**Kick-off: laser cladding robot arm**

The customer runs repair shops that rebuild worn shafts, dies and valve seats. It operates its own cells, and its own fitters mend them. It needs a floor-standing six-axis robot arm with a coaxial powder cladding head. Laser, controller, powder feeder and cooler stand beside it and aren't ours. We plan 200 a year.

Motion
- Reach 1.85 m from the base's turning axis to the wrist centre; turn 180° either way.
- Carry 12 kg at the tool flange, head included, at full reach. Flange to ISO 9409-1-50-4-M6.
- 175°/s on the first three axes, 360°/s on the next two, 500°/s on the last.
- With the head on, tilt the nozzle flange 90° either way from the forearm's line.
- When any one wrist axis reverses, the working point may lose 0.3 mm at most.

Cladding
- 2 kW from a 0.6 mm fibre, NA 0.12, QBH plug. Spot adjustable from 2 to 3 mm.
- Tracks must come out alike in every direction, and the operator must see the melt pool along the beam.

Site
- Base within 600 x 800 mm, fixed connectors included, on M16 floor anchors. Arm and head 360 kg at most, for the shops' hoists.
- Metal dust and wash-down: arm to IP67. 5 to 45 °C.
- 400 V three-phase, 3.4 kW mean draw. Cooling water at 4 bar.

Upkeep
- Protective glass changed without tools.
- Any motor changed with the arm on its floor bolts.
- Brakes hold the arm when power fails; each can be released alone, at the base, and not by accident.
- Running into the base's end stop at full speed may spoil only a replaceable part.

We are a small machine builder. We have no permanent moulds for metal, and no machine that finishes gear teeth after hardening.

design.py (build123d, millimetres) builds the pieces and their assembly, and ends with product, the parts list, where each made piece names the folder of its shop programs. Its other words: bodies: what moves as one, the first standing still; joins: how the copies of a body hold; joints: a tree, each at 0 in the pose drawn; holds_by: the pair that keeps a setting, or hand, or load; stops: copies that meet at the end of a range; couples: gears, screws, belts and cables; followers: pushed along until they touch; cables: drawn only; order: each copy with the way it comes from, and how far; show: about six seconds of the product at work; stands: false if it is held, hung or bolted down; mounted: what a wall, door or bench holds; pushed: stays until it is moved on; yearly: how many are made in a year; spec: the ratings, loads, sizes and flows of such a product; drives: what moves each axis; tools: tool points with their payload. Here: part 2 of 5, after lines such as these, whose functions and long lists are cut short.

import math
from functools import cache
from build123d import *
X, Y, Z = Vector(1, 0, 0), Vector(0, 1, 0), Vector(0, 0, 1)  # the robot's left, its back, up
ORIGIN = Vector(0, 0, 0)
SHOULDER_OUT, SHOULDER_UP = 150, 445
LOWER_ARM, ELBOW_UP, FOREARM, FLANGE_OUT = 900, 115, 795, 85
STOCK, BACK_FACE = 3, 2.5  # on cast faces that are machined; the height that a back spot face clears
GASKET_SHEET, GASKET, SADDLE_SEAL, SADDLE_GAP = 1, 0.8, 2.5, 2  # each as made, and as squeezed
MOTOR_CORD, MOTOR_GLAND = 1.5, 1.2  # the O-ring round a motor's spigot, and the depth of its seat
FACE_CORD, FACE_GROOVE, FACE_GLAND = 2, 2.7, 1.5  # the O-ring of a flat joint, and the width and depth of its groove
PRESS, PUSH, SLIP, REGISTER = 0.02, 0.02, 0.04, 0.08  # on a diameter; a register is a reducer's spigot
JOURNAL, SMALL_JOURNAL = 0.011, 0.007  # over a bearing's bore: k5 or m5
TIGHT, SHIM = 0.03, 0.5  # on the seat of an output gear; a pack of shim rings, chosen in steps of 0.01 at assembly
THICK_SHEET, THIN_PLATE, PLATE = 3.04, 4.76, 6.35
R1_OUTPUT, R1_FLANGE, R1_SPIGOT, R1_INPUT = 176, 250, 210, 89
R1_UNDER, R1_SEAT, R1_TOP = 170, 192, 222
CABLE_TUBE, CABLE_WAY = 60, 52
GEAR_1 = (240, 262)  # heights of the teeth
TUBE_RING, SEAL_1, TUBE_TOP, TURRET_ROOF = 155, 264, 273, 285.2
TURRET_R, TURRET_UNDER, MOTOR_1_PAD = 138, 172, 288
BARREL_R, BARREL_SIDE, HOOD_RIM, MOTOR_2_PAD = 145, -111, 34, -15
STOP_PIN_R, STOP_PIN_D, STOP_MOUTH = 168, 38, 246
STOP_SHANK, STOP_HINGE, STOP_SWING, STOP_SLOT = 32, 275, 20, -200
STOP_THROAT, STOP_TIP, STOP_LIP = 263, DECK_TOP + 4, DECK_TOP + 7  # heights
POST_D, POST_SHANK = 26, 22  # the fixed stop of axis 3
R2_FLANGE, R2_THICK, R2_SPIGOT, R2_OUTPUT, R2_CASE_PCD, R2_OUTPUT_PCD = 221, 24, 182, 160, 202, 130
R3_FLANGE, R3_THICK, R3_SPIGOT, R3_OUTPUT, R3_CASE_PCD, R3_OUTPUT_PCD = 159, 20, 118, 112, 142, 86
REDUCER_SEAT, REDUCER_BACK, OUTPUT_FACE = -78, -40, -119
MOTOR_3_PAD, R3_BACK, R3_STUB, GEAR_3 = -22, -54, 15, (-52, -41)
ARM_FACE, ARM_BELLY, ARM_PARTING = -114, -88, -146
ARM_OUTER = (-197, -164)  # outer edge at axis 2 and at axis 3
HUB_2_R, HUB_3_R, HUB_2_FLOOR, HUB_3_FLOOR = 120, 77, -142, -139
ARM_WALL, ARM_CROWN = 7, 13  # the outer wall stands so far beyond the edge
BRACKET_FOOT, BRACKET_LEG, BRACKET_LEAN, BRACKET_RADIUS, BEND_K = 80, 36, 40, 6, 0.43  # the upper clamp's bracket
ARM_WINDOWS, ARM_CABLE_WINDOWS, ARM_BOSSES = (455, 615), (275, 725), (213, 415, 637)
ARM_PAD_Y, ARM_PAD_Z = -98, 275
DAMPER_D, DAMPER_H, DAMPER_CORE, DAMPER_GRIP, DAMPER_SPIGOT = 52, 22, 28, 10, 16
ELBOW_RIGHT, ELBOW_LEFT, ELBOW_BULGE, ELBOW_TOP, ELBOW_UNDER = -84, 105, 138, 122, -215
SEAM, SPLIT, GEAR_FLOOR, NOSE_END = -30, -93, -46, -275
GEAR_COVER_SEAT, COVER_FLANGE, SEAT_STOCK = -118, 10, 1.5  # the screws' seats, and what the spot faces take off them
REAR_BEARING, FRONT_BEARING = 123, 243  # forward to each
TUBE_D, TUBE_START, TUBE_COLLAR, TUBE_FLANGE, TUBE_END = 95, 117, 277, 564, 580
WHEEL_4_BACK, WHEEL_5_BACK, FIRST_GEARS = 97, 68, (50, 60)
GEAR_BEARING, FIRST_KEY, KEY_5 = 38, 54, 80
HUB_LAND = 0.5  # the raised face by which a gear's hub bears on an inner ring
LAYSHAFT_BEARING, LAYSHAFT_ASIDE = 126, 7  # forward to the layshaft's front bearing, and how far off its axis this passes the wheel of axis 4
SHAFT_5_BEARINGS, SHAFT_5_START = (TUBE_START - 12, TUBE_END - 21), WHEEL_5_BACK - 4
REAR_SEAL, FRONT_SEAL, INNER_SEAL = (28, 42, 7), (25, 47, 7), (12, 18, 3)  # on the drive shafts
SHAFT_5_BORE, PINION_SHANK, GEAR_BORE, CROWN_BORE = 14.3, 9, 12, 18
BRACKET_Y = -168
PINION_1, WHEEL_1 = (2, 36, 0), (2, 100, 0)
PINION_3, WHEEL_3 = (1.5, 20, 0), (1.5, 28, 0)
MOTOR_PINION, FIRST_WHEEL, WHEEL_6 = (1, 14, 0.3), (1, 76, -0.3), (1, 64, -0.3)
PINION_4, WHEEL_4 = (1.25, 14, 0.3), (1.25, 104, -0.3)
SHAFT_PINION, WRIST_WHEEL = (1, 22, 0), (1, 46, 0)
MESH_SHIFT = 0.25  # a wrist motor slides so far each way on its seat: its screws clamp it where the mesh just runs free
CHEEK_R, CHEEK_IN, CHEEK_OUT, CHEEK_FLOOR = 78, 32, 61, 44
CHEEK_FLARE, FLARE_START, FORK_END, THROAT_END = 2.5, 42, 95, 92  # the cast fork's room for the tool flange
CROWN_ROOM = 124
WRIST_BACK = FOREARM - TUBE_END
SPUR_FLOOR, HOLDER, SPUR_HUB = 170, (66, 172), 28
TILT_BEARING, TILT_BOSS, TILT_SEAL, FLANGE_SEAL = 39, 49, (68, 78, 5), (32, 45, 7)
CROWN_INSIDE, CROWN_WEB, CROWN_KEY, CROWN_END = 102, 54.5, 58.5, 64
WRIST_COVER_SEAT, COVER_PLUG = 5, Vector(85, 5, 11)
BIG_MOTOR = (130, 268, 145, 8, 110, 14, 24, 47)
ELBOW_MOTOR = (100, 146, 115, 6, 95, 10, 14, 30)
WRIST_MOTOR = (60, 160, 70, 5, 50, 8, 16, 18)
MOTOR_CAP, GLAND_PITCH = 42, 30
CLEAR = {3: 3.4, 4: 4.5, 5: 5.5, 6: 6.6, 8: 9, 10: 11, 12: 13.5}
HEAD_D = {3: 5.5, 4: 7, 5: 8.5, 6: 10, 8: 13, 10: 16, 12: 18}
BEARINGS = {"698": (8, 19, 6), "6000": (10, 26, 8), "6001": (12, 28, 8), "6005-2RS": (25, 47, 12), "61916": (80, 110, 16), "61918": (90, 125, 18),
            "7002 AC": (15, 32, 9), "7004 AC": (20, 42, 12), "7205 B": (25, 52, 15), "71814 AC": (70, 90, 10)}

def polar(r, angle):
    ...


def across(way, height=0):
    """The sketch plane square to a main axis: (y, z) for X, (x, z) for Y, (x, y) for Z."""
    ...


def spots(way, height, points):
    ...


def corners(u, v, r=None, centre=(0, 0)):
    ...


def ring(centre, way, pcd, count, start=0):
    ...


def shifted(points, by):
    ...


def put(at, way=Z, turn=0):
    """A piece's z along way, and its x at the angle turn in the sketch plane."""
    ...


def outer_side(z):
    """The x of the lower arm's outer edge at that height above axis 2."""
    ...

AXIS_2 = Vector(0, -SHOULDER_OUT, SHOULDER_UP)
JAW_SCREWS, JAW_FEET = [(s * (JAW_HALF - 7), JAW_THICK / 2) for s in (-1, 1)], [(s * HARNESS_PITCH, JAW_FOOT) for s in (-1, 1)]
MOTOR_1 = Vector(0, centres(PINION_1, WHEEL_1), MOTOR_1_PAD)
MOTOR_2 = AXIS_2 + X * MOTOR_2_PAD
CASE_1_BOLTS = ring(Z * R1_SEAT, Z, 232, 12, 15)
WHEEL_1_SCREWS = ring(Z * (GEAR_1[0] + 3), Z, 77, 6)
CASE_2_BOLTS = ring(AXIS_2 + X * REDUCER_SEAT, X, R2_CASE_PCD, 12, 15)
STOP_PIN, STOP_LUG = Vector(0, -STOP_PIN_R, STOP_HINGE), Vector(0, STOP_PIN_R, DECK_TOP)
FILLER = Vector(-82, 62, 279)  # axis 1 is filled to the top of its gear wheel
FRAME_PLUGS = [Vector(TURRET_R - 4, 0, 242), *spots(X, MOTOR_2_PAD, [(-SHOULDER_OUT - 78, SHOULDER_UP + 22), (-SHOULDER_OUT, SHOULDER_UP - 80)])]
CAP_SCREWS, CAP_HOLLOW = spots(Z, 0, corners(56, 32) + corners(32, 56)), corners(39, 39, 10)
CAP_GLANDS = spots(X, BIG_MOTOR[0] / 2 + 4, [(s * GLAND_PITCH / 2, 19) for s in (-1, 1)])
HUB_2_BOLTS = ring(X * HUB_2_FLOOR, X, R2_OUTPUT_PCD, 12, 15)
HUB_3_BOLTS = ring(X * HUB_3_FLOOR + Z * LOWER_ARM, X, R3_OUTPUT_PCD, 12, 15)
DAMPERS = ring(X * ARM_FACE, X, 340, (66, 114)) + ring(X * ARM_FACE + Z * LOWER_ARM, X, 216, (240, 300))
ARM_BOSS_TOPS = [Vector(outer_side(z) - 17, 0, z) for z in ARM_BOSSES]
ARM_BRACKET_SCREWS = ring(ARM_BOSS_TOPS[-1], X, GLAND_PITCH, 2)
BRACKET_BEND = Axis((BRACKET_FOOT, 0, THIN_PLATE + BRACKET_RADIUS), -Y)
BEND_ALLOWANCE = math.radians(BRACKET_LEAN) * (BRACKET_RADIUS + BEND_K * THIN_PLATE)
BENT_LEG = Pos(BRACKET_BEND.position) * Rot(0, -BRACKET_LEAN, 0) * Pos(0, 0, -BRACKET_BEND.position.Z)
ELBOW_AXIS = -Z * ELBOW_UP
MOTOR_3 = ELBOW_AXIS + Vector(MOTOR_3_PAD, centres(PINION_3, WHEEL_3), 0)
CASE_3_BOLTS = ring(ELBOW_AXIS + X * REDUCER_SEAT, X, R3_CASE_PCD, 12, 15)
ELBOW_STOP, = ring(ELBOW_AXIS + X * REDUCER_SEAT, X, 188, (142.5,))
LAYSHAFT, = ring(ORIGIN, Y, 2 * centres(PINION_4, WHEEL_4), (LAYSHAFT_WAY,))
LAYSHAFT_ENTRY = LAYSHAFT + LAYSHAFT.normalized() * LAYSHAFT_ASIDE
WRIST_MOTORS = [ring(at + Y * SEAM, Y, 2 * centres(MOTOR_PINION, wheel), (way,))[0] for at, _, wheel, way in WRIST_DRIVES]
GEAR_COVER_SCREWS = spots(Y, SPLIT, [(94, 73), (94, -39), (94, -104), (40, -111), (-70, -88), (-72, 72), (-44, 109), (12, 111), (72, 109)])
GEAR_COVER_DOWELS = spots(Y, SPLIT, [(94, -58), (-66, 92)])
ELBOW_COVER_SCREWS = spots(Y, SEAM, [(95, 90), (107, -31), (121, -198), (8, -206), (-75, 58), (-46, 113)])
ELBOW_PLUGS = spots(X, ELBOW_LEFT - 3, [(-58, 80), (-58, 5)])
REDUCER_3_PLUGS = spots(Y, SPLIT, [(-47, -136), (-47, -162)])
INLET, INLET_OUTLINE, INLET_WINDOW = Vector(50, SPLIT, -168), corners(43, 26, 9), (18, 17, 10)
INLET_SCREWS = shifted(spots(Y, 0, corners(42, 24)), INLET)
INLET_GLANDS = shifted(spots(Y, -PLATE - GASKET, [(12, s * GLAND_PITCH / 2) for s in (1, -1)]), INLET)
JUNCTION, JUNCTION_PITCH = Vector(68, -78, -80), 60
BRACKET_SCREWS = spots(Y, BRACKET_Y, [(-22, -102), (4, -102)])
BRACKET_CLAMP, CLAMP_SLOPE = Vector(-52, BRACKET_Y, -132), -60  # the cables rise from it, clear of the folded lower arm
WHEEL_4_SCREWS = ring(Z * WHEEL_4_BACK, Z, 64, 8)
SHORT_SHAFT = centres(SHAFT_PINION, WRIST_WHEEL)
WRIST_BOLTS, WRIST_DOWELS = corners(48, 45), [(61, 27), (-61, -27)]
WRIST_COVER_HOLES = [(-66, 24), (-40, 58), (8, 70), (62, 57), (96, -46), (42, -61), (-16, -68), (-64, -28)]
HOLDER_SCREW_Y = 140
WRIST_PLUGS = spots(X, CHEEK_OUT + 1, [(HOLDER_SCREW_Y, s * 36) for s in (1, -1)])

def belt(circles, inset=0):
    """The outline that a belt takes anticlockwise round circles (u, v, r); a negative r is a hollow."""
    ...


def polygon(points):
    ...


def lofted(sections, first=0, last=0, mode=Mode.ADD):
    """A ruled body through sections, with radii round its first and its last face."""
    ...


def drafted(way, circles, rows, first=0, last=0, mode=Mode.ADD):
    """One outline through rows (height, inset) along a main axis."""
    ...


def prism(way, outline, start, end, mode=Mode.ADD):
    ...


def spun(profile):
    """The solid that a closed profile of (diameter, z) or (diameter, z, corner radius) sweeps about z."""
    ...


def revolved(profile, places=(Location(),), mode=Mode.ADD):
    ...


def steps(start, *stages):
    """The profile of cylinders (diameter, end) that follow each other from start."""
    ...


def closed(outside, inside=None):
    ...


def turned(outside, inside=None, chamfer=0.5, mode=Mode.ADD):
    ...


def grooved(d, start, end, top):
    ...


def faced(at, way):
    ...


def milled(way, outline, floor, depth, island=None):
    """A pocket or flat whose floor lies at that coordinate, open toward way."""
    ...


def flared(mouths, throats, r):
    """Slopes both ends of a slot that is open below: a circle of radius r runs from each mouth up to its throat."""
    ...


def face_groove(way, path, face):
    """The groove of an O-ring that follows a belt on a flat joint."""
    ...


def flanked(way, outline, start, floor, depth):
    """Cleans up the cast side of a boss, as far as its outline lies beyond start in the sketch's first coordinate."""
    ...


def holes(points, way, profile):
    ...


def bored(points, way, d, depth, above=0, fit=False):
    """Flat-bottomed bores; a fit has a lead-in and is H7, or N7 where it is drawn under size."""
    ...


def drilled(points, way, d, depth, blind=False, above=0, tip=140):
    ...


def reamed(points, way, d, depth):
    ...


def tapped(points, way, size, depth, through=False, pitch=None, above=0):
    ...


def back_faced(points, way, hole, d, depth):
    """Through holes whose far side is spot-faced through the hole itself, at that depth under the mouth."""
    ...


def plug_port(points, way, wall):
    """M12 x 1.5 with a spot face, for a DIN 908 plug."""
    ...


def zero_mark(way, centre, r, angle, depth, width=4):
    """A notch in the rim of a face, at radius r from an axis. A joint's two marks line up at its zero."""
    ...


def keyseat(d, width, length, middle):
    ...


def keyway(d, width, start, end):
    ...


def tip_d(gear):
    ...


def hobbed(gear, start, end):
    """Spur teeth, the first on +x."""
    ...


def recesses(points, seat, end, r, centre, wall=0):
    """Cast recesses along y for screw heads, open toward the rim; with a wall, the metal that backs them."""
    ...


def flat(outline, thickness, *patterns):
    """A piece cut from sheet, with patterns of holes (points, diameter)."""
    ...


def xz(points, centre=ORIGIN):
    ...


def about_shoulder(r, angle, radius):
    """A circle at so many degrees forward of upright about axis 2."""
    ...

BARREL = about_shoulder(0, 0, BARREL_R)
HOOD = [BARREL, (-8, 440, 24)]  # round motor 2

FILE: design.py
@cache
def frame_skin():
    with BuildPart() as skin:
        revolved([(0, TURRET_UNDER - 9), (2 * TURRET_R, TURRET_UNDER - 2), (2 * TURRET_R, 279, 26), (0, 287)], [Rot(0, 0, 90)])
        revolved([(0, 210), (180, 215, 8), (180, MOTOR_1_PAD + 2), (0, MOTOR_1_PAD + 7)], [put((0, MOTOR_1.Y, 0), Z, 90)])
        side = [BARREL, (-394, 290, -142), (-226, 280, 24), (-186, 262, 22), (-96, 258, 22), (22, 330, -62), (-2, 440, 22)]  # barrel, chin, neck and tail
        drafted(X, side, [(-46, 3), (0, 0), (HOOD_RIM, 1)], 10, 5)
        revolved(closed([(2 * HUB_2_R + 10, BARREL_SIDE - STOCK), (2 * BARREL_R - 14, -70, 120), (2 * BARREL_R - 6, -30)]), [put(AXIS_2, X, -90)])
        lofted([across(X, x) * belt(c) for x, c in ((20, [(-186, 262, 21), (-80, 262, 22), (-80, 296, 22), (-222, 282, 22)]),
                                                    (54, [(-178, 255, 12), (-76, 260, 14), (-76, 283, 14), (-180, 270, 12)]),
                                                    (78, [(-104, 262, 8), (-74, 258, 8), (-74, 274, 8), (-98, 272, 8)]))])  # buttress under the hood, which backs the stop pin's seat
        stops = [about_shoulder(176, 193, 10), about_shoulder(177, 210, 10), about_shoulder(176, 227, 10), about_shoulder(110, 226, 10), about_shoulder(110, 194, 10)]
        drafted(X, stops, [(-108, 1), (0, -1), (20, 0)], 4, 4)  # its two flanks meet the dampers of axis 2
        drafted(X, [about_shoulder(151, 210, 19)], [(-112, 0), (-44, 3)], last=6, mode=Mode.SUBTRACT)  # cored out
        with BuildPart() as lifting_eye:
            drafted(X, [(-14, 470, 16), (-16, 550, 16), (-90, 552, 16), (-90, 500, 16)], [(-13, 0.5), (0, 0), (13, 0.5)], 6, 6)
            drafted(X, [(-22, 524, 9), (-27, 543, 13)], [(-14, -2), (0, 0), (14, -2)], mode=Mode.SUBTRACT)
        drafted(X, corners(14, 8, 5, (-SHOULDER_OUT - 12, SHOULDER_UP + 139)), [(-84, 2), (0, 0), (26, 1)], 2, 2)  # pad on the barrel
        drafted(X, HOOD, [(MOTOR_2_PAD + STOCK, 15), (46, 11)], 6, mode=Mode.SUBTRACT)
    return skin.part


@cache
def frame_room():
    """The gear chamber of axis 1"""
    with BuildPart() as room:
        revolved(closed([*steps(TURRET_UNDER - 12, (R1_FLANGE - 2, R1_SEAT - STOCK), (R1_SPIGOT - 2 * STOCK, R1_TOP + 3)), (218, R1_TOP + 3, 3), (218, 268, 4)]))
        revolved(closed([(104, R1_TOP + 4, 5), (104, MOTOR_1_PAD + 10)]), [Pos(0, MOTOR_1.Y, 0)])
        revolved(closed([(90, SEAL_1), (94, 270)]), mode=Mode.SUBTRACT)  # boss for the lip seal
    return room.part


@cache
def frame_casting():
    with BuildPart() as casting:
        add(frame_skin())
        revolved(closed([(R2_FLANGE - 2, BARREL_SIDE - 4), (R2_FLANGE - 4, REDUCER_SEAT - STOCK), (R2_SPIGOT - 6, REDUCER_SEAT - STOCK), (R2_SPIGOT - 8, REDUCER_BACK - 1)]),
                 [put(AXIS_2, X)], Mode.SUBTRACT)
    return casting.part


def motor_seat(at, way, motor, wall, opening, shift=0):
    _, _, pcd, screw, spigot, *_ = motor
    bored(at, way, spigot + 4, MOTOR_GLAND)
    bored(at - way * MOTOR_GLAND, way, spigot + 2 * shift, 5 - MOTOR_GLAND, fit=not shift)
    if opening:
        bored(at, way, opening, wall + 1)
    tapped(ring(at, way, pcd, 4, 45), way, screw, 2 * screw + 2 * (screw > 6))


def make_frame():
    with BuildPart() as frame:
        add(frame_casting())
        add(frame_room(), mode=Mode.SUBTRACT)
        faced(Z * TURRET_UNDER, -Z)
        bored(Z * TURRET_UNDER, -Z, R1_FLANGE + 4, R1_SEAT - TURRET_UNDER)
        bored(Z * R1_SEAT, -Z, R1_SPIGOT, R1_TOP - R1_SEAT + 4, fit=True)
        bored(Z * SEAL_1, -Z, 50, 25)
        bored(Z * SEAL_1, -Z, 75, 8, fit=True)
        bored(Z * (SEAL_1 + 8), -Z, CABLE_TUBE + 4, 17)
        tapped(CASE_1_BOLTS, -Z, 10, 21)
        cos, sin = polar(1, STOP_SWING)
        r = STOP_SHANK / 2 + 0.2
        mouths, throats = (ring((0, STOP_PIN.Y, z), Z, (2 * (STOP_HINGE - z) * sin + STOP_SHANK) / cos - 2 * r, 2) for z in (STOP_MOUTH, STOP_THROAT))
        milled(-Z, belt([(s * 18, STOP_PIN.Y, 20) for s in (-1, 1)]), STOP_MOUTH, 10)
        milled(-Z, belt([(p.X, p.Y, r) for p in throats]), STOP_HINGE + 21, STOP_HINGE + 21 - STOP_MOUTH)
        flared(mouths, throats, r)  # the swung pin lies along these seats
        zero_mark(-Z, Z * TURRET_UNDER, TURRET_R + 2, 0, 26, 10)
        milled(Z, belt([(0, MOTOR_1.Y, 93)]), MOTOR_1_PAD, 8)
        motor_seat(MOTOR_1, Z, BIG_MOTOR, 0, 0)
        tapped(spots(Z, MOTOR_1_PAD, JAW_FEET), Z, 6, 10)
        milled(-X, belt([about_shoulder(0, 0, HUB_2_R + 10)]), BARREL_SIDE, STOCK + 1)
        bored(AXIS_2 + X * BARREL_SIDE, -X, R2_FLANGE + 4, REDUCER_SEAT - BARREL_SIDE)
        bored(AXIS_2 + X * REDUCER_SEAT, -X, R2_SPIGOT, REDUCER_BACK - REDUCER_SEAT + 1, fit=True)
        tapped(CASE_2_BOLTS, -X, 10, 20)
        bored(MOTOR_2, X, 190, 0, above=STOCK + 1)
        motor_seat(MOTOR_2, X, BIG_MOTOR, MOTOR_2_PAD - REDUCER_BACK, 48)
        plug_port(FRAME_PLUGS[:1], X, 26)
        plug_port(FRAME_PLUGS[1:], X, 23)
        plug_port([FILLER], Z, 12)
        zero_mark(-X, AXIS_2 + X * BARREL_SIDE, HUB_2_R + 6, 180, 5)
        milled(X, belt(corners(14, 9, 6, (-SHOULDER_OUT - BARREL_R + 6, SHOULDER_UP))), HOOD_RIM - 16, 16)  # notch in the hood's rim
        drilled([Vector(13, -53, 558)], X, 6, 26)  # beside the lifting eye
        milled(-Y, belt([(0, z, 10) for z in (240, 300)]), STOP_SLOT, 60)
        reamed([Vector(0, STOP_SLOT, STOP_HINGE)], -Y, 12, 62)
        tapped([Vector(0, STOP_SLOT + 62, STOP_HINGE)], -Y, 10, 16)
    return frame.part


def make_stop_pin():
    """It hangs on a hinge. The base's lug swings it onto its seat, which stops axis 1 at 182 degrees either way.
    It bears the drive's peak; in a crash it bends under its seat, before a casting yields, and is then replaced."""
    with BuildPart() as pin:
        turned(steps(STOP_TIP - STOP_HINGE, (STOP_SHANK + 4, STOP_LIP - STOP_HINGE), (STOP_SHANK, 15)), chamfer=1)
        drilled([Y * STOP_SHANK / 2], Y, 12.1, STOP_SHANK)
    return pin.part


def make_stop_buffer():
    """A sleeve, stretched over the stop pin down to its lip."""
    end = STOP_MOUTH - 12 - STOP_HINGE
    with BuildPart() as sleeve:
        turned(steps(STOP_LIP - STOP_HINGE, (STOP_PIN_D, end)), steps(STOP_LIP - STOP_HINGE, (STOP_SHANK - 0.4, end)))
    return sleeve.part


def make_wheel_1():
    low, high = GEAR_1
    with BuildPart() as wheel:
        turned(steps(low, (tip_d(WHEEL_1), high)), steps(low, (R1_INPUT, low + 3), (64, low + 13), (170, high)))
        drilled(shifted(WHEEL_1_SCREWS, Z * 10), Z, CLEAR[6], 10)
        hobbed(WHEEL_1, low, high)
    return wheel.part


def keyed_gear(gear, teeth, stages, bore, key, start):
    """A spur gear on a key; stages as for steps, with None for the toothed rim."""
    end = stages[-1][1]
    with BuildPart() as wheel:
        turned(steps(start, *[(d or tip_d(gear), z) for d, z in stages]), steps(start, (bore, end)), 0.3)
        keyway(bore, key, start, end)
        hobbed(gear, *teeth)
    return wheel.part


def make_pinion_1():
    return keyed_gear(PINION_1, GEAR_1, [(None, GEAR_1[1]), (40, MOTOR_1_PAD - 8)], BIG_MOTOR[6], 8, GEAR_1[0])


def octagon(side, corner, r):
    a, b = side / 2 - r, side / 2 - corner - 0.4 * r
    return [(u, v, r) for u, v in ((a, -b), (a, b), (b, a), (-b, a), (-a, b), (-a, -b), (-b, -a), (b, -a))]


@cache
def motor_cap_skin():
    side = BIG_MOTOR[0]
    with BuildPart() as skin:
        drafted(Z, octagon(side, 20, 6), [(-STOCK, 0), (MOTOR_CAP, 1)], last=3)
        drafted(Z, corners(5, 25, 4, (side / 2 - 2, 0)), [(-STOCK, 0), (MOTOR_CAP - 6, 0.8)], last=2)
    return skin.part


@cache
def motor_cap_room():
    with BuildPart() as room:
        drafted(Z, CAP_HOLLOW, [(-STOCK, 0), (MOTOR_CAP - 6, 2)], last=4)
    return room.part


def make_motor_cap():
    """Covers the plugs of motors 1 and 2."""
    with BuildPart() as cap:
        add(motor_cap_skin())
        add(motor_cap_room(), mode=Mode.SUBTRACT)
        faced(ORIGIN, -Z)
        bored(shifted(CAP_SCREWS, Z * MOTOR_CAP), Z, 10, 2)
        drilled(CAP_SCREWS, -Z, CLEAR[5], MOTOR_CAP)
        faced(CAP_GLANDS[0], X)
        tapped(CAP_GLANDS, X, 20, 22, through=True, pitch=1.5)
    return cap.part


def make_cap_gasket():
    return flat(belt(octagon(BIG_MOTOR[0], 20, 6), 0.5) - belt(CAP_HOLLOW), GASKET_SHEET, ([(p.X, p.Y) for p in CAP_SCREWS], 6))


# ======== Lower arm, from axis 2
ARM_OUTLINE = [(0, 0, HUB_2_R), (696, 232, -600), (0, LOWER_ARM, HUB_3_R), (-696, 232, -600)]


def arm_side(out):
    """The plane of the lower arm's outer edge, moved outward."""
    return Plane((ARM_OUTER[0] - out, 0, 0), Y, (LOWER_ARM, 0, ARM_OUTER[0] - ARM_OUTER[1]))


@cache
def lower_arm_skin():
    with BuildPart() as skin:
        lofted([across(X, ARM_FACE + STOCK) * belt(ARM_OUTLINE, 0.8), across(X, ARM_PARTING) * belt(ARM_OUTLINE), arm_side(0) * belt(ARM_OUTLINE, 1.4), arm_side(ARM_CROWN) * belt(ARM_OUTLINE, 22)])
        belly = [(54, 236, 40), (40, 742, 40), (-40, 742, 40), (-54, 236, 40)]
        lofted([across(X, ARM_FACE + STOCK - 0.5) * belt(belly), across(X, ARM_BELLY) * belt([(48, 216, 14), (40, 762, 14), (-40, 762, 14), (-48, 216, 14)])], last=6)
        drafted(X, corners(32, 26, 8, (0, 188)), [(ARM_FACE, 0), (ARM_BELLY - 3, 2)], last=3)  # calibration pad
        drafted(X, corners(8, 28, 4, (ARM_PAD_Y + 9, ARM_PAD_Z)), [(-182, 1), (ARM_PARTING, 0), (-118, 1)], 2, 2)
        drafted(X, [(-20, 234, 13), (20, 234, 13)], [(ARM_BELLY - 1.5, 0.5), (ARM_BELLY + 1, 0)], mode=Mode.SUBTRACT)  # panel for the maker's name
        revolved([(0, 104), (26, 104), (20, 112), (0, 113)], [put((ARM_PARTING, 0, 102), -Y, 90)])  # boss by the hub
        for top in ARM_BOSS_TOPS:
            half = 78 - round(top.Z / 32)
            drafted(X, [(-half, top.Z, 15), (half, top.Z, 15)], [(top.X + 22, -1), (top.X - 2, 1)])
        for z, d in ((0, R2_OUTPUT_PCD + 28), (LOWER_ARM, R3_OUTPUT_PCD + 26)):
            revolved(closed([(d + 8, ARM_PARTING - 80), (d, ARM_PARTING - 1, 3)]), [put(Z * z, X)], Mode.SUBTRACT)
    return skin.part


def arm_window(z):
    return corners(11, 24, 16, (0, z))


def in_window(z):
    """The middle of a cable window, on the outside of the wall."""
    wall = arm_side(ARM_CROWN)
    return wall.location * Pos(0, z / wall.y_dir.Z)


@cache
def lower_arm_room():
    """The hollow for the harness; two horns of it core out the shoulders of the lower hub"""
    inside = [(81, 86, 26), ARM_OUTLINE[1], (47.5, 800, 32), (-47.5, 800, 32), ARM_OUTLINE[3], (-81, 86, 26), (0, 0, -91)]
    with BuildPart() as room:
        lofted([across(X, ARM_FACE - 9) * belt(inside, ARM_WALL + 1), arm_side(-3) * belt(inside, ARM_WALL + 1.4), arm_side(ARM_CROWN - ARM_WALL) * belt(inside, 24)])
        lofted([across(X, x) * belt([(low - 12, 226, 12), (high - 12, 752, 12), (12 - high, 752, 12), (12 - low, 226, 12)]) for x, low, high in
                ((ARM_FACE - 18, 86, 72), (ARM_FACE - 2, 86, 72), (ARM_BELLY - ARM_WALL, 58, 50))])
        for p in DAMPERS:  # bosses behind them
            drafted(X, [(p.Y, p.Z, 22), (1.5 * p.Y, p.Z, 22)], [(ARM_FACE, -1), (ARM_FACE - 2 * DAMPER_SPIGOT, 0)], last=3, mode=Mode.SUBTRACT)
        for z in ARM_WINDOWS:
            prism(X, belt(arm_window(z)), ARM_PARTING, ARM_BELLY + 2)
        for z in ARM_CABLE_WINDOWS:
            prism(X, belt(arm_window(z)), outer_side(z) - 16, ARM_PARTING)
    return room.part


def make_lower_arm():
    with BuildPart() as arm:
        add(lower_arm_skin())
        add(lower_arm_room(), mode=Mode.SUBTRACT)
        for z, r, output, bolts, size in ((0, HUB_2_R + 14, R2_OUTPUT, HUB_2_BOLTS, 12), (LOWER_ARM, HUB_3_R + 37, R3_OUTPUT, HUB_3_BOLTS, 10)):
            bored((ARM_FACE, 0, z), X, 2 * r, 0, above=STOCK + 1)
            bored((ARM_FACE, 0, z), X, output, ARM_FACE - OUTPUT_FACE, fit=True)
            drilled([Vector(OUTPUT_FACE, p.Y, p.Z) for p in bolts], X, CLEAR[size], OUTPUT_FACE - bolts[0].X + STOCK)
            bored(bolts, -X, HEAD_D[size] + 2, 0, above=9)
        bored(DAMPERS, X, DAMPER_D + 2, 0, above=DAMPER_H)
        bored(DAMPERS, X, DAMPER_CORE, DAMPER_SPIGOT, fit=True)
        tapped(shifted(DAMPERS, -X * DAMPER_SPIGOT), X, 12, DAMPER_SPIGOT, through=True)
        for z, r in ((0, HUB_2_R), (LOWER_ARM, HUB_3_R)):
            zero_mark(X, Vector(ARM_FACE, 0, z), r - 1, 180, 5)
        tapped(spots(X, ARM_BELLY - 3, [(-26, 182), (26, 182)]), X, 8, 14)
        for top in ARM_BOSS_TOPS:  # six M8 holes for the user's hoses
            half = 78 - round(top.Z / 32)
            milled(-X, belt([(-half, top.Z, 17), (half, top.Z, 17)]), top.X, STOCK)
            tapped([top - Y * half, top + Y * half], -X, 8, 16)
        tapped(ARM_BOSS_TOPS[:1] + ARM_BRACKET_SCREWS, -X, 6, 16)
        milled(-Y, belt(corners(30, 28, 9, (-150, ARM_PAD_Z))), ARM_PAD_Y, STOCK + 1)
        tapped(spots(Y, ARM_PAD_Y, [(-170, ARM_PAD_Z + 14), (-150, ARM_PAD_Z + 8), (-130, ARM_PAD_Z + 14)]), -Y, 8, 16, through=True)
    return arm.part


def arm_bracket_blank():
    clamp = BRACKET_FOOT + BEND_ALLOWANCE + BRACKET_LEG
    return flat(belt(corners(clamp / 2 + 10, 22, 5, (clamp / 2, 0))), THIN_PLATE, ([(0, -GLAND_PITCH / 2), (0, GLAND_PITCH / 2), (clamp, 0)], 7))


def make_arm_bracket():
    """Holds a clamp in the mouth of the upper cable window, so that the elbow's loop bends clear of the casting"""
    blank, bend_end = arm_bracket_blank(), BRACKET_FOOT + BEND_ALLOWANCE
    with BuildPart() as bracket:
        add(blank)
        split(bisect_by=across(X, BRACKET_FOOT), keep=Keep.BOTTOM)
        revolve(bracket.faces().sort_by(Axis.X)[-1], BRACKET_BEND, BRACKET_LEAN)
        add(BENT_LEG * Pos(-bend_end, 0) * blank.solid().split(across(X, bend_end)))
    return bracket.part


def make_damper():
    with BuildPart() as damper:
        turned(steps(0, (DAMPER_D, DAMPER_H - 2.2)), steps(0, (DAMPER_CORE, DAMPER_H - 2.2)))
    return damper.part


def make_damper_core():
    """Its spigot takes the blow of the stop into the arm, and its lip keeps the damper on"""
    with BuildPart() as core:
        turned(steps(-DAMPER_SPIGOT, (DAMPER_CORE - SLIP, DAMPER_H - 2), (DAMPER_CORE + 4, DAMPER_H)), steps(-DAMPER_SPIGOT, (CLEAR[12], DAMPER_GRIP), (HEAD_D[12] + 1, DAMPER_H)))
    return core.part


# ======== Elbow
def roof(bevel=0):
    return [(ELBOW_LEFT - 18, 90 - bevel, 18), (ELBOW_LEFT - 32 - bevel, ELBOW_TOP - 18, 18), (ELBOW_RIGHT + 32 + bevel, ELBOW_TOP - 18, 18), (ELBOW_RIGHT + 18, 82 - bevel, 18)]


ELBOW_OUTLINE = [(ELBOW_RIGHT + 24, ELBOW_UNDER + 24, 24), (ELBOW_BULGE - 32, ELBOW_UNDER + 32, 32), (ELBOW_BULGE - 20, -52, 20), (ELBOW_LEFT + 20, -4, -20), *roof()]
GEAR_COVER_OUTLINE = [(ELBOW_RIGHT + 24, -88, 24), (-30, -104, 20), (ELBOW_LEFT - 14, -110, 14), *roof()]
DRUM_HALF, DRUM_BACK, WIRING_BAY = 84, 92, corners(48, 52, 14, (48, -127))
DRUM_FLANK = [(-20, 6, DRUM_HALF - 6), (0, 6, DRUM_HALF - 8), (DRUM_BACK - 22, 36, 22)]
DRUM = [(-50, -ELBOW_UP, DRUM_HALF), *[(y, -ELBOW_UP - s * out, r) for s in (1, -1) for y, out, r in DRUM_FLANK[::s]]]
GASKET_ARCH = [(-50, -ELBOW_UP, DRUM_HALF + 3), *DRUM[2:-1]]  # the drum's outline with 6 degrees of draft down to the seam
SADDLE_LIP, SADDLE_END, SADDLE_SCREW = -62, -56, Vector(-71, DRUM_BACK, -ELBOW_UP)  # where the cover sits on the drum


@cache
def arm_housing_skin():
    with BuildPart() as skin:
        drafted(Y, ELBOW_OUTLINE, [(SPLIT - STOCK, 1.3), (SEAM + STOCK, 0)])
        with BuildPart() as drum:  # round reducer 3
            prism(X, belt([(-40, -ELBOW_UP, DRUM_HALF + 1), *DRUM[1:]], -STOCK), -90, 0)
            prism(Z, polygon([(REDUCER_SEAT - 4.5, SEAM), (MOTOR_3_PAD + 4.5, SEAM), (MOTOR_3_PAD + 2, 100), (REDUCER_SEAT - 2, 100)]), -250, 0, Mode.INTERSECT)
        chamber = [(0, 0, 45), (62, -20, 24), (LAYSHAFT.X, LAYSHAFT.Z, 43), (-30, 78, 22), (-50, 20, 22)]
        drafted(Y, chamber, [(SPLIT - STOCK, -0.5), (GEAR_FLOOR + 1, 1.3)], last=2, mode=Mode.SUBTRACT)  # oil space of the wrist gears
    return skin.part


@cache
def arm_housing_room():
    """The wiring bay"""
    with BuildPart() as room:
        drafted(Y, WIRING_BAY, [(JUNCTION.Y, 1.5), (SEAM + STOCK, 0)], 4)
        drafted(X, [(-68, -186, 12), (-56, -192, 10)], [(-66, 1), (10, 0)], 4, 4)
        for p in GEAR_COVER_SCREWS[2:4]:
            drafted(Y, [(p.X, p.Z, 10)], [(JUNCTION.Y - 1, 0), (JUNCTION.Y + 12, 1)], last=3, mode=Mode.SUBTRACT)
    return room.part


def reducer_3_room():
    """Cored, and then bored."""
    return put(ELBOW_AXIS, X) * spun(closed([(R3_SPIGOT - 8, REDUCER_SEAT - 6), (R3_SPIGOT - 10, REDUCER_BACK - 2, 4)]))


def make_arm_housing():
    with BuildPart() as housing:
        add(arm_housing_skin())
        add(arm_housing_room(), mode=Mode.SUBTRACT)
        faced(Y * SPLIT, -Y)
        tapped(GEAR_COVER_SCREWS, -Y, 8, 18)
        reamed(GEAR_COVER_DOWELS, -Y, 8, 10)
        for at, name in ((ORIGIN, "6000"), (LAYSHAFT, "6001")):
            bored(at + Y * (GEAR_FLOOR + 1), -Y, BEARINGS[name][1], BEARINGS[name][2] - 1, fit=True)
            bored(at + Y * (GEAR_FLOOR + 1), -Y, 21, BEARINGS[name][2])
        milled(-Y, belt(corners(*INLET_WINDOW, *xz([INLET]))), JUNCTION.Y + 3, JUNCTION.Y + 3 - SPLIT)
        tapped(INLET_SCREWS, -Y, 5, 11)
        foot = DRUM_HALF + 10
        milled(Y, belt([(-90, -ELBOW_UP - foot, 10), (-90, -216, 10), (136, -216, 10), (136, 120, 10), (-90, 120, 10), (-90, foot - ELBOW_UP, 10),
                        (-20, foot - 20 - ELBOW_UP, -10), (-20, 20 - foot - ELBOW_UP, -10)]), SEAM, DRUM_BACK)
        for at in WRIST_MOTORS:
            motor_seat(at, Y, WRIST_MOTOR, SEAM - GEAR_FLOOR, 20, MESH_SHIFT)
        tapped(ELBOW_COVER_SCREWS + [SADDLE_SCREW], Y, 6, 12)
        tapped(ring(JUNCTION, Y, JUNCTION_PITCH, 2), Y, 4, 9)
        milled(-X, belt(DRUM, -1), REDUCER_SEAT, 7)
        flanked(-X, belt(DRUM), DRUM_FLANK[0][0], SADDLE_END, SADDLE_END - ELBOW_RIGHT)
        bored(ELBOW_AXIS + X * REDUCER_SEAT, -X, R3_SPIGOT, REDUCER_BACK - REDUCER_SEAT + 1, fit=True)
        tapped(CASE_3_BOLTS, -X, 8, 17)
        bored(ELBOW_AXIS + X * (REDUCER_BACK + 1), -X, BEARINGS["6001"][1], BEARINGS["6001"][2] + 0.3, fit=True)
        bored(ELBOW_AXIS + X * (REDUCER_BACK + 1), -X, 21, BEARINGS["6001"][2] + 1)
        zero_mark(-X, ELBOW_AXIS + X * REDUCER_SEAT, R3_FLANGE / 2 + 4, 180, 1.5)
        bored(ELBOW_STOP, -X, POST_SHANK, 41, fit=True)
        milled(X, belt(corners(50, 82, 9, (MOTOR_3.Y + 6, -ELBOW_UP))), MOTOR_3_PAD, 5)
        motor_seat(MOTOR_3, X, ELBOW_MOTOR, MOTOR_3_PAD - REDUCER_BACK - 1, 36)
        plug_port(ELBOW_PLUGS, X, 24)
        plug_port(REDUCER_3_PLUGS, -Y, 64)
    return housing.part


@cache
def gear_cover_skin():
    with BuildPart() as skin:
        drafted(Y, GEAR_COVER_OUTLINE, [(SPLIT + STOCK, 1.2), (-144, 2.6)], last=10)
        revolved(closed([(186, 130), (184, 140), (172, 148, 10), (160, 215, 200), (152, -NOSE_END + STOCK)]), [put(ORIGIN, -Y, -90)])
        split(bisect_by=Plane((ELBOW_RIGHT + 1.5, SPLIT + STOCK, 0), z_dir=(1, 0.026, 0)))  # the nose is flat toward the lower arm
        recesses(GEAR_COVER_SCREWS, GEAR_COVER_SEAT, -150, 10, (10, 0, 1.35))
        drafted(Y, corners(15, 14, 8, (-9, -90)), [(-130, 0), (BRACKET_Y, 1)])  # boss for the cable bracket
    return skin.part


@cache
def gear_cover_room():
    with BuildPart() as room:
        revolved(closed([*steps(-SPLIT - STOCK, (138, REAR_BEARING - STOCK), (102, 146)), (140, 162, 8), (132, 222, 8), *steps(235, (116, STOCK - NOSE_END))]), [put(ORIGIN, -Y, -90)])
    return room.part


def make_gear_cover():
    """Closes the wrist gears and carries the forearm in its nose."""
    with BuildPart() as cover:
        add(gear_cover_skin())
        add(gear_cover_room(), mode=Mode.SUBTRACT)
        faced(Y * SPLIT, Y)
        bored(-Y * REAR_BEARING, Y, 134, 0, above=STOCK + 1)
        bored(-Y * REAR_BEARING, Y, BEARINGS["61916"][1] - PRESS, BEARINGS["61916"][2], fit=True)
        milled(Y, belt([(u, v, 15.5) for u, v in xz([LAYSHAFT, LAYSHAFT_ENTRY])]), -LAYSHAFT_BEARING, LAYSHAFT_BEARING + SPLIT)  # the layshaft goes in with both bearings on it
        bored(LAYSHAFT - Y * LAYSHAFT_BEARING, Y, BEARINGS["6001"][1], BEARINGS["6001"][2] + 0.3, fit=True)
        bored(LAYSHAFT - Y * LAYSHAFT_BEARING, Y, 21, 10)
        drilled(GEAR_COVER_SCREWS, Y, CLEAR[8], SPLIT - GEAR_COVER_SEAT)
        reamed(GEAR_COVER_DOWELS, Y, 8.03, 12)
        faced(Y * NOSE_END, -Y)
        bored(Y * NOSE_END, -Y, 130, 12, fit=True)
        bored(Y * (NOSE_END + 12), -Y, BEARINGS["61918"][1] - PRESS, -NOSE_END - 12 - FRONT_BEARING, fit=True)
        tapped(BRACKET_SCREWS, -Y, 6, 12)
        tapped(spots(Y, -144, [(x, 106) for x in (-24, 36)]), -Y, 8, 16)  # for the user's equipment
        zero_mark(-Y, Y * NOSE_END, 76, 180, 4)
    return cover.part

def elbow_cover_body(wall):
    """A hood over the wrist motors and a bulge over motor 3; rows are (y, rise of the bottom, bevel of the roof, inset)."""
    start = SEAM + GASKET - STOCK
    with BuildPart() as body:
        lofted([across(Y, y) * belt([(ELBOW_RIGHT + 24, ELBOW_UNDER + 24 + rise, 24), (ELBOW_LEFT - 24, ELBOW_UNDER + 24 + rise, 24), *roof(bevel)], inset + wall)
                for y, rise, bevel, inset in ((start, 0, 0, 0), (100, 20, 6, 2.4), (204 - wall, 66, 10, 4.4))], last=13 - wall)
        lofted([across(Y, y) * belt([(40 + 0.3 * rise, ELBOW_UNDER + 34 + rise, 32), (ELBOW_BULGE - 32, ELBOW_UNDER + 34 + rise, 32), (ELBOW_BULGE - 24, -56, 24), (70, -18 - drop, 24)], inset + wall)
                for y, rise, drop, inset in ((start, 0, 0, 0), (104, 21, 18, 2.4), (236 - wall, 74, 32, 5))], last=17 - wall)
        recesses(ELBOW_COVER_SCREWS, SEAM + COVER_FLANGE + SEAT_STOCK, 250, 7, (10, -46, 2), wall)
        recesses([SADDLE_SCREW], DRUM_BACK + COVER_FLANGE + SEAT_STOCK, 250, 7, (10, -46, 2), wall)
    return body.part


@cache
def elbow_cover_skin():
    return elbow_cover_body(0)


@cache
def elbow_cover_room():
    with BuildPart() as room:
        add(elbow_cover_body(5))
        prism(X, belt(DRUM, -7) - belt(DRUM), ELBOW_RIGHT, SADDLE_LIP, Mode.SUBTRACT)
    return room.part


def make_elbow_cover():
    """Covers motors 3 to 6."""
    with BuildPart() as cover:
        add(elbow_cover_skin())
        add(elbow_cover_room(), mode=Mode.SUBTRACT)
        faced(Y * (SEAM + GASKET), -Y)
        drilled([SADDLE_SCREW + Y * COVER_FLANGE], Y, 7, COVER_FLANGE)
        back_faced(shifted(ELBOW_COVER_SCREWS, Y * GASKET), -Y, 7.2, 11, COVER_FLANGE - GASKET)
        milled(-X, belt([(DRUM_BACK + COVER_FLANGE + 2.6, SADDLE_SCREW.Z + s * 5.2, 2.6) for s in (-1, 1)]), SADDLE_SCREW.X + 5.5, 20)  # the saddle screw's seat
        milled(-X, belt(DRUM, -SADDLE_GAP), SADDLE_END, SADDLE_END - ELBOW_RIGHT + 1)  # the saddle round reducer 3
    return cover.part


def make_elbow_gasket():
    """One closed loop: flat on the seam, and arched over the drum"""
    with BuildSketch() as band:
        add(belt(ELBOW_OUTLINE, 0.5))
        add(belt(ELBOW_OUTLINE, 8) - [belt([(u, v, 10)]) for u, v in xz(ELBOW_COVER_SCREWS)] - polygon(corners(20, DRUM_HALF + 9, centre=(SADDLE_LIP - 20, -ELBOW_UP))), mode=Mode.SUBTRACT)
    with BuildPart() as gasket:
        prism(Y, band.sketch, SEAM, SEAM + GASKET_SHEET)
        prism(X, belt(GASKET_ARCH), ELBOW_RIGHT, SADDLE_END, Mode.SUBTRACT)
        prism(X, belt(DRUM, -SADDLE_SEAL), REDUCER_SEAT, SADDLE_LIP)
        holes(ELBOW_COVER_SCREWS + [SADDLE_SCREW], Y, [(7, 3), (7, -1)])
        prism(X, belt(DRUM), ELBOW_RIGHT, SADDLE_END, Mode.SUBTRACT)
        split(bisect_by=Plane(Y * SEAM, z_dir=Y))
    return gasket.part


def make_inlet_gasket():
    return flat(belt(INLET_OUTLINE) - belt(corners(*INLET_WINDOW)), GASKET_SHEET, (xz(INLET_SCREWS, INLET), CLEAR[5]))


def make_inlet_plate():
    with BuildPart() as plate:
        add(flat(belt(INLET_OUTLINE), PLATE))
        drilled([Vector(u, v, PLATE) for u, v in xz(INLET_SCREWS, INLET)], Z, CLEAR[5], PLATE)
        tapped([Vector(u, v, PLATE) for u, v in xz(INLET_GLANDS, INLET)], Z, 20, PLATE, through=True, pitch=1.5)
    return plate.part


def make_cable_bracket():
    outline = belt([(-72, -154, 5), (18, -154, 5), (22, -124, 5), (8, -96, 5), (-72, -92, 5)])
    return flat(outline, THICK_SHEET, (xz(BRACKET_SCREWS), 7), (xz([BRACKET_CLAMP]), 7), ([(-46, -116), (-34, -146), (8, -146)], 6))


def make_elbow_stop():
    """A solid post whose shank is pressed into the arm housing"""
    with BuildPart() as post:
        turned(steps(-40, (POST_SHANK + 2 * PRESS, 0), (POST_D, 31)), chamfer=1)
    return post.part


def make_pinion_3():
    """Motor 3 stands behind axis 3, clear of the wrist gears; this pair leads to the reducer's central input"""
    return keyed_gear(PINION_3, GEAR_3, [(None, GEAR_3[1]), (24, MOTOR_3_PAD - 8)], ELBOW_MOTOR[6] - PRESS, 5, GEAR_3[0])


def make_wheel_3():
    return keyed_gear(WHEEL_3, GEAR_3, [(None, GEAR_3[1])], R3_STUB - PRESS, 5, GEAR_3[0])


def motor_pinion(teeth):
    """Its shank is cooled in liquid nitrogen and shrunk into the warmed motor shaft, which spares the motor's bearings"""
    near, far = -teeth[0] - SEAM + 1, -teeth[1] - SEAM - 1
    with BuildPart() as pinion:
        turned(steps(far, (tip_d(MOTOR_PINION), near), (12, -WRIST_MOTOR[7]), (PINION_SHANK + PRESS, 0)), chamfer=0.3)
        hobbed(MOTOR_PINION, far, near)
    return pinion.part


def make_short_pinion():
    return motor_pinion(FIRST_GEARS)


def make_long_pinion():
    return motor_pinion((WHEEL_5_BACK, WHEEL_5_BACK + 10))


def make_layshaft():
    with BuildPart() as shaft:
        turned(steps(GEAR_BEARING, (12 + JOURNAL, 62), (15, WHEEL_4_BACK - 1), (tip_d(PINION_4), TUBE_START + 1), (15, LAYSHAFT_BEARING), (12 + JOURNAL, LAYSHAFT_BEARING + 8)), chamfer=0.3)
        keyseat(GEAR_BORE, 4, 12, FIRST_KEY)
        hobbed(PINION_4, WHEEL_4_BACK - 1, TUBE_START + 1)
    return shaft.part


def make_layshaft_wheel():
    return keyed_gear(FIRST_WHEEL, FIRST_GEARS, [(17.4, HUB_LAND - GEAR_FLOOR), (22, FIRST_GEARS[0]), (None, FIRST_GEARS[1]), (22, 62)], GEAR_BORE, 4, -GEAR_FLOOR)


def make_wheel_4():
    """Its hub preloads the tube's bearings through a shim"""
    with BuildPart() as wheel:
        turned(steps(WHEEL_4_BACK, (tip_d(WHEEL_4), TUBE_START), (89, REAR_BEARING - SHIM)), steps(WHEEL_4_BACK, (42, TUBE_START - 12.1), (47, TUBE_START), (80, REAR_BEARING - SHIM)))
        milled(-Z, belt([(0, 0, 58)]), WHEEL_4_BACK + 8, 8, island=belt([(0, 0, 41)]))
        bored(WHEEL_4_SCREWS, -Z, 11, 6)
        drilled(WHEEL_4_SCREWS, -Z, CLEAR[6], TUBE_START - WHEEL_4_BACK)
        hobbed(WHEEL_4, WHEEL_4_BACK, TUBE_START)
    return wheel.part


def make_wheel_5():
    return keyed_gear(FIRST_WHEEL, (WHEEL_5_BACK, WHEEL_5_BACK + 10), [(None, WHEEL_5_BACK + 10), (32, TUBE_START - 12)], 24, 4, WHEEL_5_BACK)


def make_wheel_6():
    return keyed_gear(WHEEL_6, FIRST_GEARS, [(15, HUB_LAND - GEAR_FLOOR), (18, FIRST_GEARS[0]), (None, FIRST_GEARS[1]), (18, 62)], 10, 3, -GEAR_FLOOR)


# ======== Forearm, forward from the elbow along z
WRIST_SECTION = [(42, -38, 25), (44, 0, 26), (42, 38, 25), (0, 40, 26), (-42, 38, 25), (-44, 0, 26), (-42, -38, 25), (0, -40, 26)]


@cache
def tube_skin():
    with BuildPart() as skin:
        revolved([(0, TUBE_START - 5), (86, TUBE_START - STOCK), (86, 225), (96, 238), (106, 258), (106, TUBE_COLLAR - 4), (150, TUBE_COLLAR - 2), (148, 312, 18), (TUBE_D, 346, 25),
                  (TUBE_D, TUBE_FLANGE - 7), (TUBE_D + 18, TUBE_FLANGE + 2), (0, TUBE_FLANGE + 2)], [Rot(0, 0, 90)])
        for side in (-1, 1):  # flats for the maker's name
            drafted(X, [(0, 358, 19), (0, 524, 19)], [(side * 44, 0), (side * 62, -10)], mode=Mode.SUBTRACT)
        with BuildPart() as flange:
            prism(Z, belt(WRIST_SECTION), TUBE_FLANGE - 8, TUBE_END + 8)
            prism(Y, polygon([(-80, TUBE_FLANGE - 2), (0, TUBE_FLANGE - 4), (80, TUBE_FLANGE - 2), (80, TUBE_END + 2), (0, TUBE_END + 4), (-80, TUBE_END + 2)]), -80, 80, Mode.INTERSECT)
    return skin.part


@cache
def tube_room():
    with BuildPart() as room:
        revolved(closed([(36, TUBE_START - 8), (36, 140), (64, 155), (64, 296, 10), (92, 310, 8), (76, 334, 20), (78, 360), (78, 532), (41, 550), (41, TUBE_END + 8)]))
    return room.part


def make_tube():
    with BuildPart() as tube:
        add(tube_skin())
        add(tube_room(), mode=Mode.SUBTRACT)
        turned(steps(TUBE_START, (80 + JOURNAL, REAR_BEARING + 18), (83, FRONT_BEARING - 2), (90 + JOURNAL, FRONT_BEARING + 19), (92 + 4 * PRESS, TUBE_COLLAR - 1))
               + [(94, TUBE_COLLAR), (149, TUBE_COLLAR)] + steps(TUBE_COLLAR + 10.5, (170, TUBE_END)), mode=Mode.INTERSECT)
        grooved(TUBE_D + 5, TUBE_FLANGE - 5, TUBE_FLANGE, 170)
        bored(Z * TUBE_END, Z, FRONT_SEAL[1], TUBE_END - SHAFT_5_BEARINGS[1] + 0.5, fit=True)
        bored(Z * TUBE_START, -Z, REAR_SEAL[1], REAR_SEAL[2] + 1, fit=True)
        drilled([Vector(-75, 0, TUBE_COLLAR + 5)], -X, 4, 1.5, blind=True, above=1, tip=118)  # zero mark of axis 4
        tapped([Vector(TUBE_D / 2, 0, TUBE_FLANGE - 16)], X, 8, 12, above=1)  # for the user's hoses
        drilled(spots(Z, TUBE_END, WRIST_BOLTS), Z, CLEAR[10], TUBE_END - TUBE_FLANGE)
        reamed(spots(Z, TUBE_END, WRIST_DOWELS), Z, 6, 8)
        tapped(shifted(WHEEL_4_SCREWS, Z * (TUBE_START - WHEEL_4_BACK)), -Z, 6, 14)
    return tube.part


def make_seal_track():
    """The lip of axis 4 runs on this ring, which is shrunk onto the tube"""
    with BuildPart() as track:
        turned(steps(FRONT_BEARING + 18, (100, TUBE_COLLAR)), steps(FRONT_BEARING + 18, (92, TUBE_COLLAR - 1.3)) + [(94.6, TUBE_COLLAR)])
    return track.part


SHAFT_5_TEETH = (FOREARM - HOLDER[1] - SPUR_HUB + 1, FOREARM - HOLDER[1] - SPUR_HUB + 13)
SHAFT_6_TEETH = (FOREARM - HOLDER[1] - 13, FOREARM - HOLDER[1] - 1)


def make_shaft_5():
    """The outer drive shaft, from drawn tube, with its pinion cut on"""
    with BuildPart() as shaft:
        turned(steps(SHAFT_5_START, (24 + PRESS, TUBE_START - 11.8), (25 + JOURNAL, TUBE_START), (REAR_SEAL[0], TUBE_START + 12), (28.575, SHAFT_5_BEARINGS[1]), (25 + JOURNAL, TUBE_END))
               + steps(TUBE_END + 1.5, (tip_d(SHAFT_PINION), SHAFT_5_TEETH[1])), steps(SHAFT_5_START, (INNER_SEAL[1], SHAFT_5_START + INNER_SEAL[2] + 0.5), (SHAFT_5_BORE, SHAFT_5_TEETH[1])), 0.3)
        grooved(19, TUBE_END + 1.5, SHAFT_5_TEETH[0], 24)  # run-out of the hob
        grooved(22.9, WHEEL_5_BACK - 1.3, WHEEL_5_BACK, 24)  # DIN 471
        keyseat(24, 4, 12, KEY_5)
        hobbed(SHAFT_PINION, *SHAFT_5_TEETH)
    return shaft.part


def make_shaft_6():
    """The inner drive shaft, from bright bar; its end slides into the pilot bearing as the wrist goes on"""
    with BuildPart() as shaft:
        turned(steps(GEAR_BEARING, (10 + SMALL_JOURNAL, 62), (INNER_SEAL[0], SHAFT_5_START + 8), (12.7, SHAFT_6_TEETH[0]), (10 + PRESS, FOREARM - SPUR_FLOOR), (8 - PUSH / 2, FOREARM - SPUR_FLOOR + 6)), chamfer=0.3)
        keyseat(10, 3, 10, FIRST_KEY)
        keyseat(10, 3, 10, sum(SHAFT_6_TEETH) / 2)
    return shaft.part


def make_pinion_6():
    return keyed_gear(SHAFT_PINION, SHAFT_6_TEETH, [(None, SHAFT_6_TEETH[1])], 10, 3, SHAFT_6_TEETH[0])


# ======== Wrist
SPUR_CHAMBER = [(SHORT_SHAFT, 0, 26), (0, 32, 22), (-SHORT_SHAFT, 0, 26), (0, -32, 22)]
WRIST_COVER_OUTLINE = [(0, 0, CHEEK_R - 0.5), (88, -33, 30), (88, 33, 30)]
OIL_GALLERY = corners(14, 28, 8, (76, 0))  # under each cover, from the bevels to the cored ways
SPUR_SEAL = [(u, v, r + 2 + FACE_GROOVE / 2) for u, v, r in SPUR_CHAMBER]
COVER_SEAL = [(0, 0, CROWN_ROOM / 2 + 2), (90, -28, 11), (90, 28, 11)]  # inside the screws, round bevel wheel and gallery


def fork_gap(y, half):
    """The gap between the cheeks, with draft both ways from the parting."""
    wide = half + 1.7
    return across(Y, y) * polygon([(half, 0), (wide, 90), (-wide, 90), (-half, 0), (-wide, -90), (wide, -90)])


@cache
def wrist_skin():
    with BuildPart() as skin:
        drafted(X, [(0, 0, CHEEK_R), (128, -34, 26), (128, 34, 26)], [(-70, 0), (70, 0)])
        prism(Y, polygon([(CHEEK_OUT + 3.6, 0), (CHEEK_OUT + 2, 80), (-CHEEK_OUT - 2, 80), (-CHEEK_OUT - 3.6, 0), (-CHEEK_OUT - 2, -80), (CHEEK_OUT + 2, -80)]), -90, 170, Mode.INTERSECT)
        with BuildPart() as neck:
            drafted(Y, WRIST_SECTION, [(122, 11), (146, 0), (WRIST_BACK + 6, 0)])
            prism(X, polygon([(100, -80), (WRIST_BACK + 2, -80), (WRIST_BACK + 4, 0), (WRIST_BACK + 2, 80), (100, 80)]), -80, 80, Mode.INTERSECT)
        with BuildPart(mode=Mode.SUBTRACT) as fork:  # its throat lets the tilt housing swing 120 degrees each way
            prism(X, polygon([(-90, -90), (THROAT_END, -90), (40, -5), (39.8, 0), (40, 5), (THROAT_END, 90), (-90, 90)]), -40, 40)
            lofted([fork_gap(-FORK_END, CHEEK_IN + CHEEK_FLARE), fork_gap(-FLARE_START, CHEEK_IN), fork_gap(FORK_END, CHEEK_IN)], mode=Mode.INTERSECT)
    return skin.part


@cache
def wrist_room():
    """The oil's way above and below the pinion holders"""
    with BuildPart() as room:
        prism(Y, belt(SPUR_CHAMBER, 2.5), SPUR_FLOOR + STOCK, WRIST_BACK + 6)
        drafted(Y, [(0, -34, 9), (0, 34, 9)], [(72, 0), (146, 0)], 4, 4)
        for side in (-1, 1):
            lofted([across(Y, y) * belt([(-half, side * 38, r), (half, side * 38, r)]) for y, half, r in ((84, 28, 14), (150, 28, 14), (SPUR_FLOOR - 2, 5, 11), (SPUR_FLOOR + 5, 5, 11))], 6)
            revolved(closed([(28, 76, 4), (30, SPUR_FLOOR + 5)]), [put(X * side * SHORT_SHAFT, Y)])
    return room.part


def make_wrist_housing():
    with BuildPart() as housing:
        add(wrist_skin())
        add(wrist_room(), mode=Mode.SUBTRACT)
        faced(Y * WRIST_BACK, Y)
        milled(Y, belt(SPUR_CHAMBER), SPUR_FLOOR, WRIST_BACK - SPUR_FLOOR)
        face_groove(Y, SPUR_SEAL, WRIST_BACK)
        bores = spots(Y, SPUR_FLOOR, [(-SHORT_SHAFT, 0), (SHORT_SHAFT, 0)])
        bored(bores, Y, 38, SPUR_FLOOR - HOLDER[0], fit=True)
        bored(bores, Y, 35, SPUR_FLOOR - 50.7)
        bored(Y * SPUR_FLOOR, Y, BEARINGS["698"][1], 6.5, fit=True)
        bored(Y * SPUR_FLOOR, Y, 15, 8)
        tapped(spots(Y, WRIST_BACK, WRIST_BOLTS), Y, 10, 22)
        reamed(spots(Y, WRIST_BACK, WRIST_DOWELS), Y, 6.03, 10)
        for side in (1, -1):
            way = X * side
            milled(way, belt([(0, 0, CHEEK_R + 4), (100, -52, 20), (100, 52, 20)]), side * CHEEK_OUT, 5)
            bored(way * CHEEK_OUT, way, CROWN_ROOM, CHEEK_OUT - TILT_BOSS)
            milled(way, belt([(0, 0, CROWN_ROOM / 2 - 0.5)]), side * CHEEK_FLOOR, TILT_BOSS - CHEEK_FLOOR, island=belt([(0, 0, CROWN_INSIDE / 2 - 1)]))
            bored(way * TILT_BOSS, way, BEARINGS["71814 AC"][1], TILT_BOSS - TILT_BEARING, fit=True)
            bored(way * TILT_BEARING, way, 84, 1)
            bored(way * (TILT_BEARING - 1), way, TILT_SEAL[1], TILT_BEARING - CHEEK_IN, fit=True)
            milled(way, belt(OIL_GALLERY), side * (CHEEK_OUT - 3), 3)
            drilled(spots(X, side * (CHEEK_OUT - 3), [(92, -29), (92, 29)]), way, 8, 23)
            tapped(spots(X, side * CHEEK_OUT, [(y, side * z) for y, z in WRIST_COVER_HOLES]), way, 5, 12.5)
            bored(Vector(side * 65, HOLDER_SCREW_Y, 0), way, 14, 0, above=6)
            tapped([Vector(side * 65, HOLDER_SCREW_Y, 0)], way, 8, 13, through=True)
        plug_port(WRIST_PLUGS, X, 22)
        drilled([Vector(-CHEEK_IN - 5, -CHEEK_R, 0)], -Y, 3, 1.5, blind=True, above=1, tip=118)  # zero mark of axis 5
    return housing.part


@cache
def wrist_cover_skin():
    with BuildPart() as skin:
        lofted([across(Z, z) * belt(WRIST_COVER_OUTLINE, inset) for z, inset in ((-STOCK, 0), (5, 0.2), (12, 20))])
        revolved(closed([(76, 10), (70, 15, 2)]))
    return skin.part


def make_wrist_cover():
    """It seats metal on metal, so the groove's depth sets the O-ring's squeeze, also at the rear corner, which has no screw."""
    with BuildPart() as cover:
        add(wrist_cover_skin())
        faced(ORIGIN, -Z)
        bored(ORIGIN, -Z, 34, 11)
        face_groove(-Z, COVER_SEAL, 0)
        drilled(spots(Z, 0, WRIST_COVER_HOLES), -Z, CLEAR[5], 10)
        bored(spots(Z, WRIST_COVER_SEAT, WRIST_COVER_HOLES), Z, 12, 0, above=7)
        bored(Z * 15, Z, 28, 0.8)
        bored(COVER_PLUG, Z, 20, 0, above=2)
        tapped([COVER_PLUG], Z, 12, COVER_PLUG.Z, through=True, pitch=1.5)  # oil level
    return cover.part


def make_pinion_holder():
    """Carries a bevel pinion in two bearings; a screw from the side holds it"""
    with BuildPart() as holder:
        turned(steps(HOLDER[0], (38 - PUSH, HOLDER[1])), steps(HOLDER[0], (32, HOLDER[0] + 9), (29, HOLDER[1] - 9), (32, HOLDER[1])))
    return holder.part
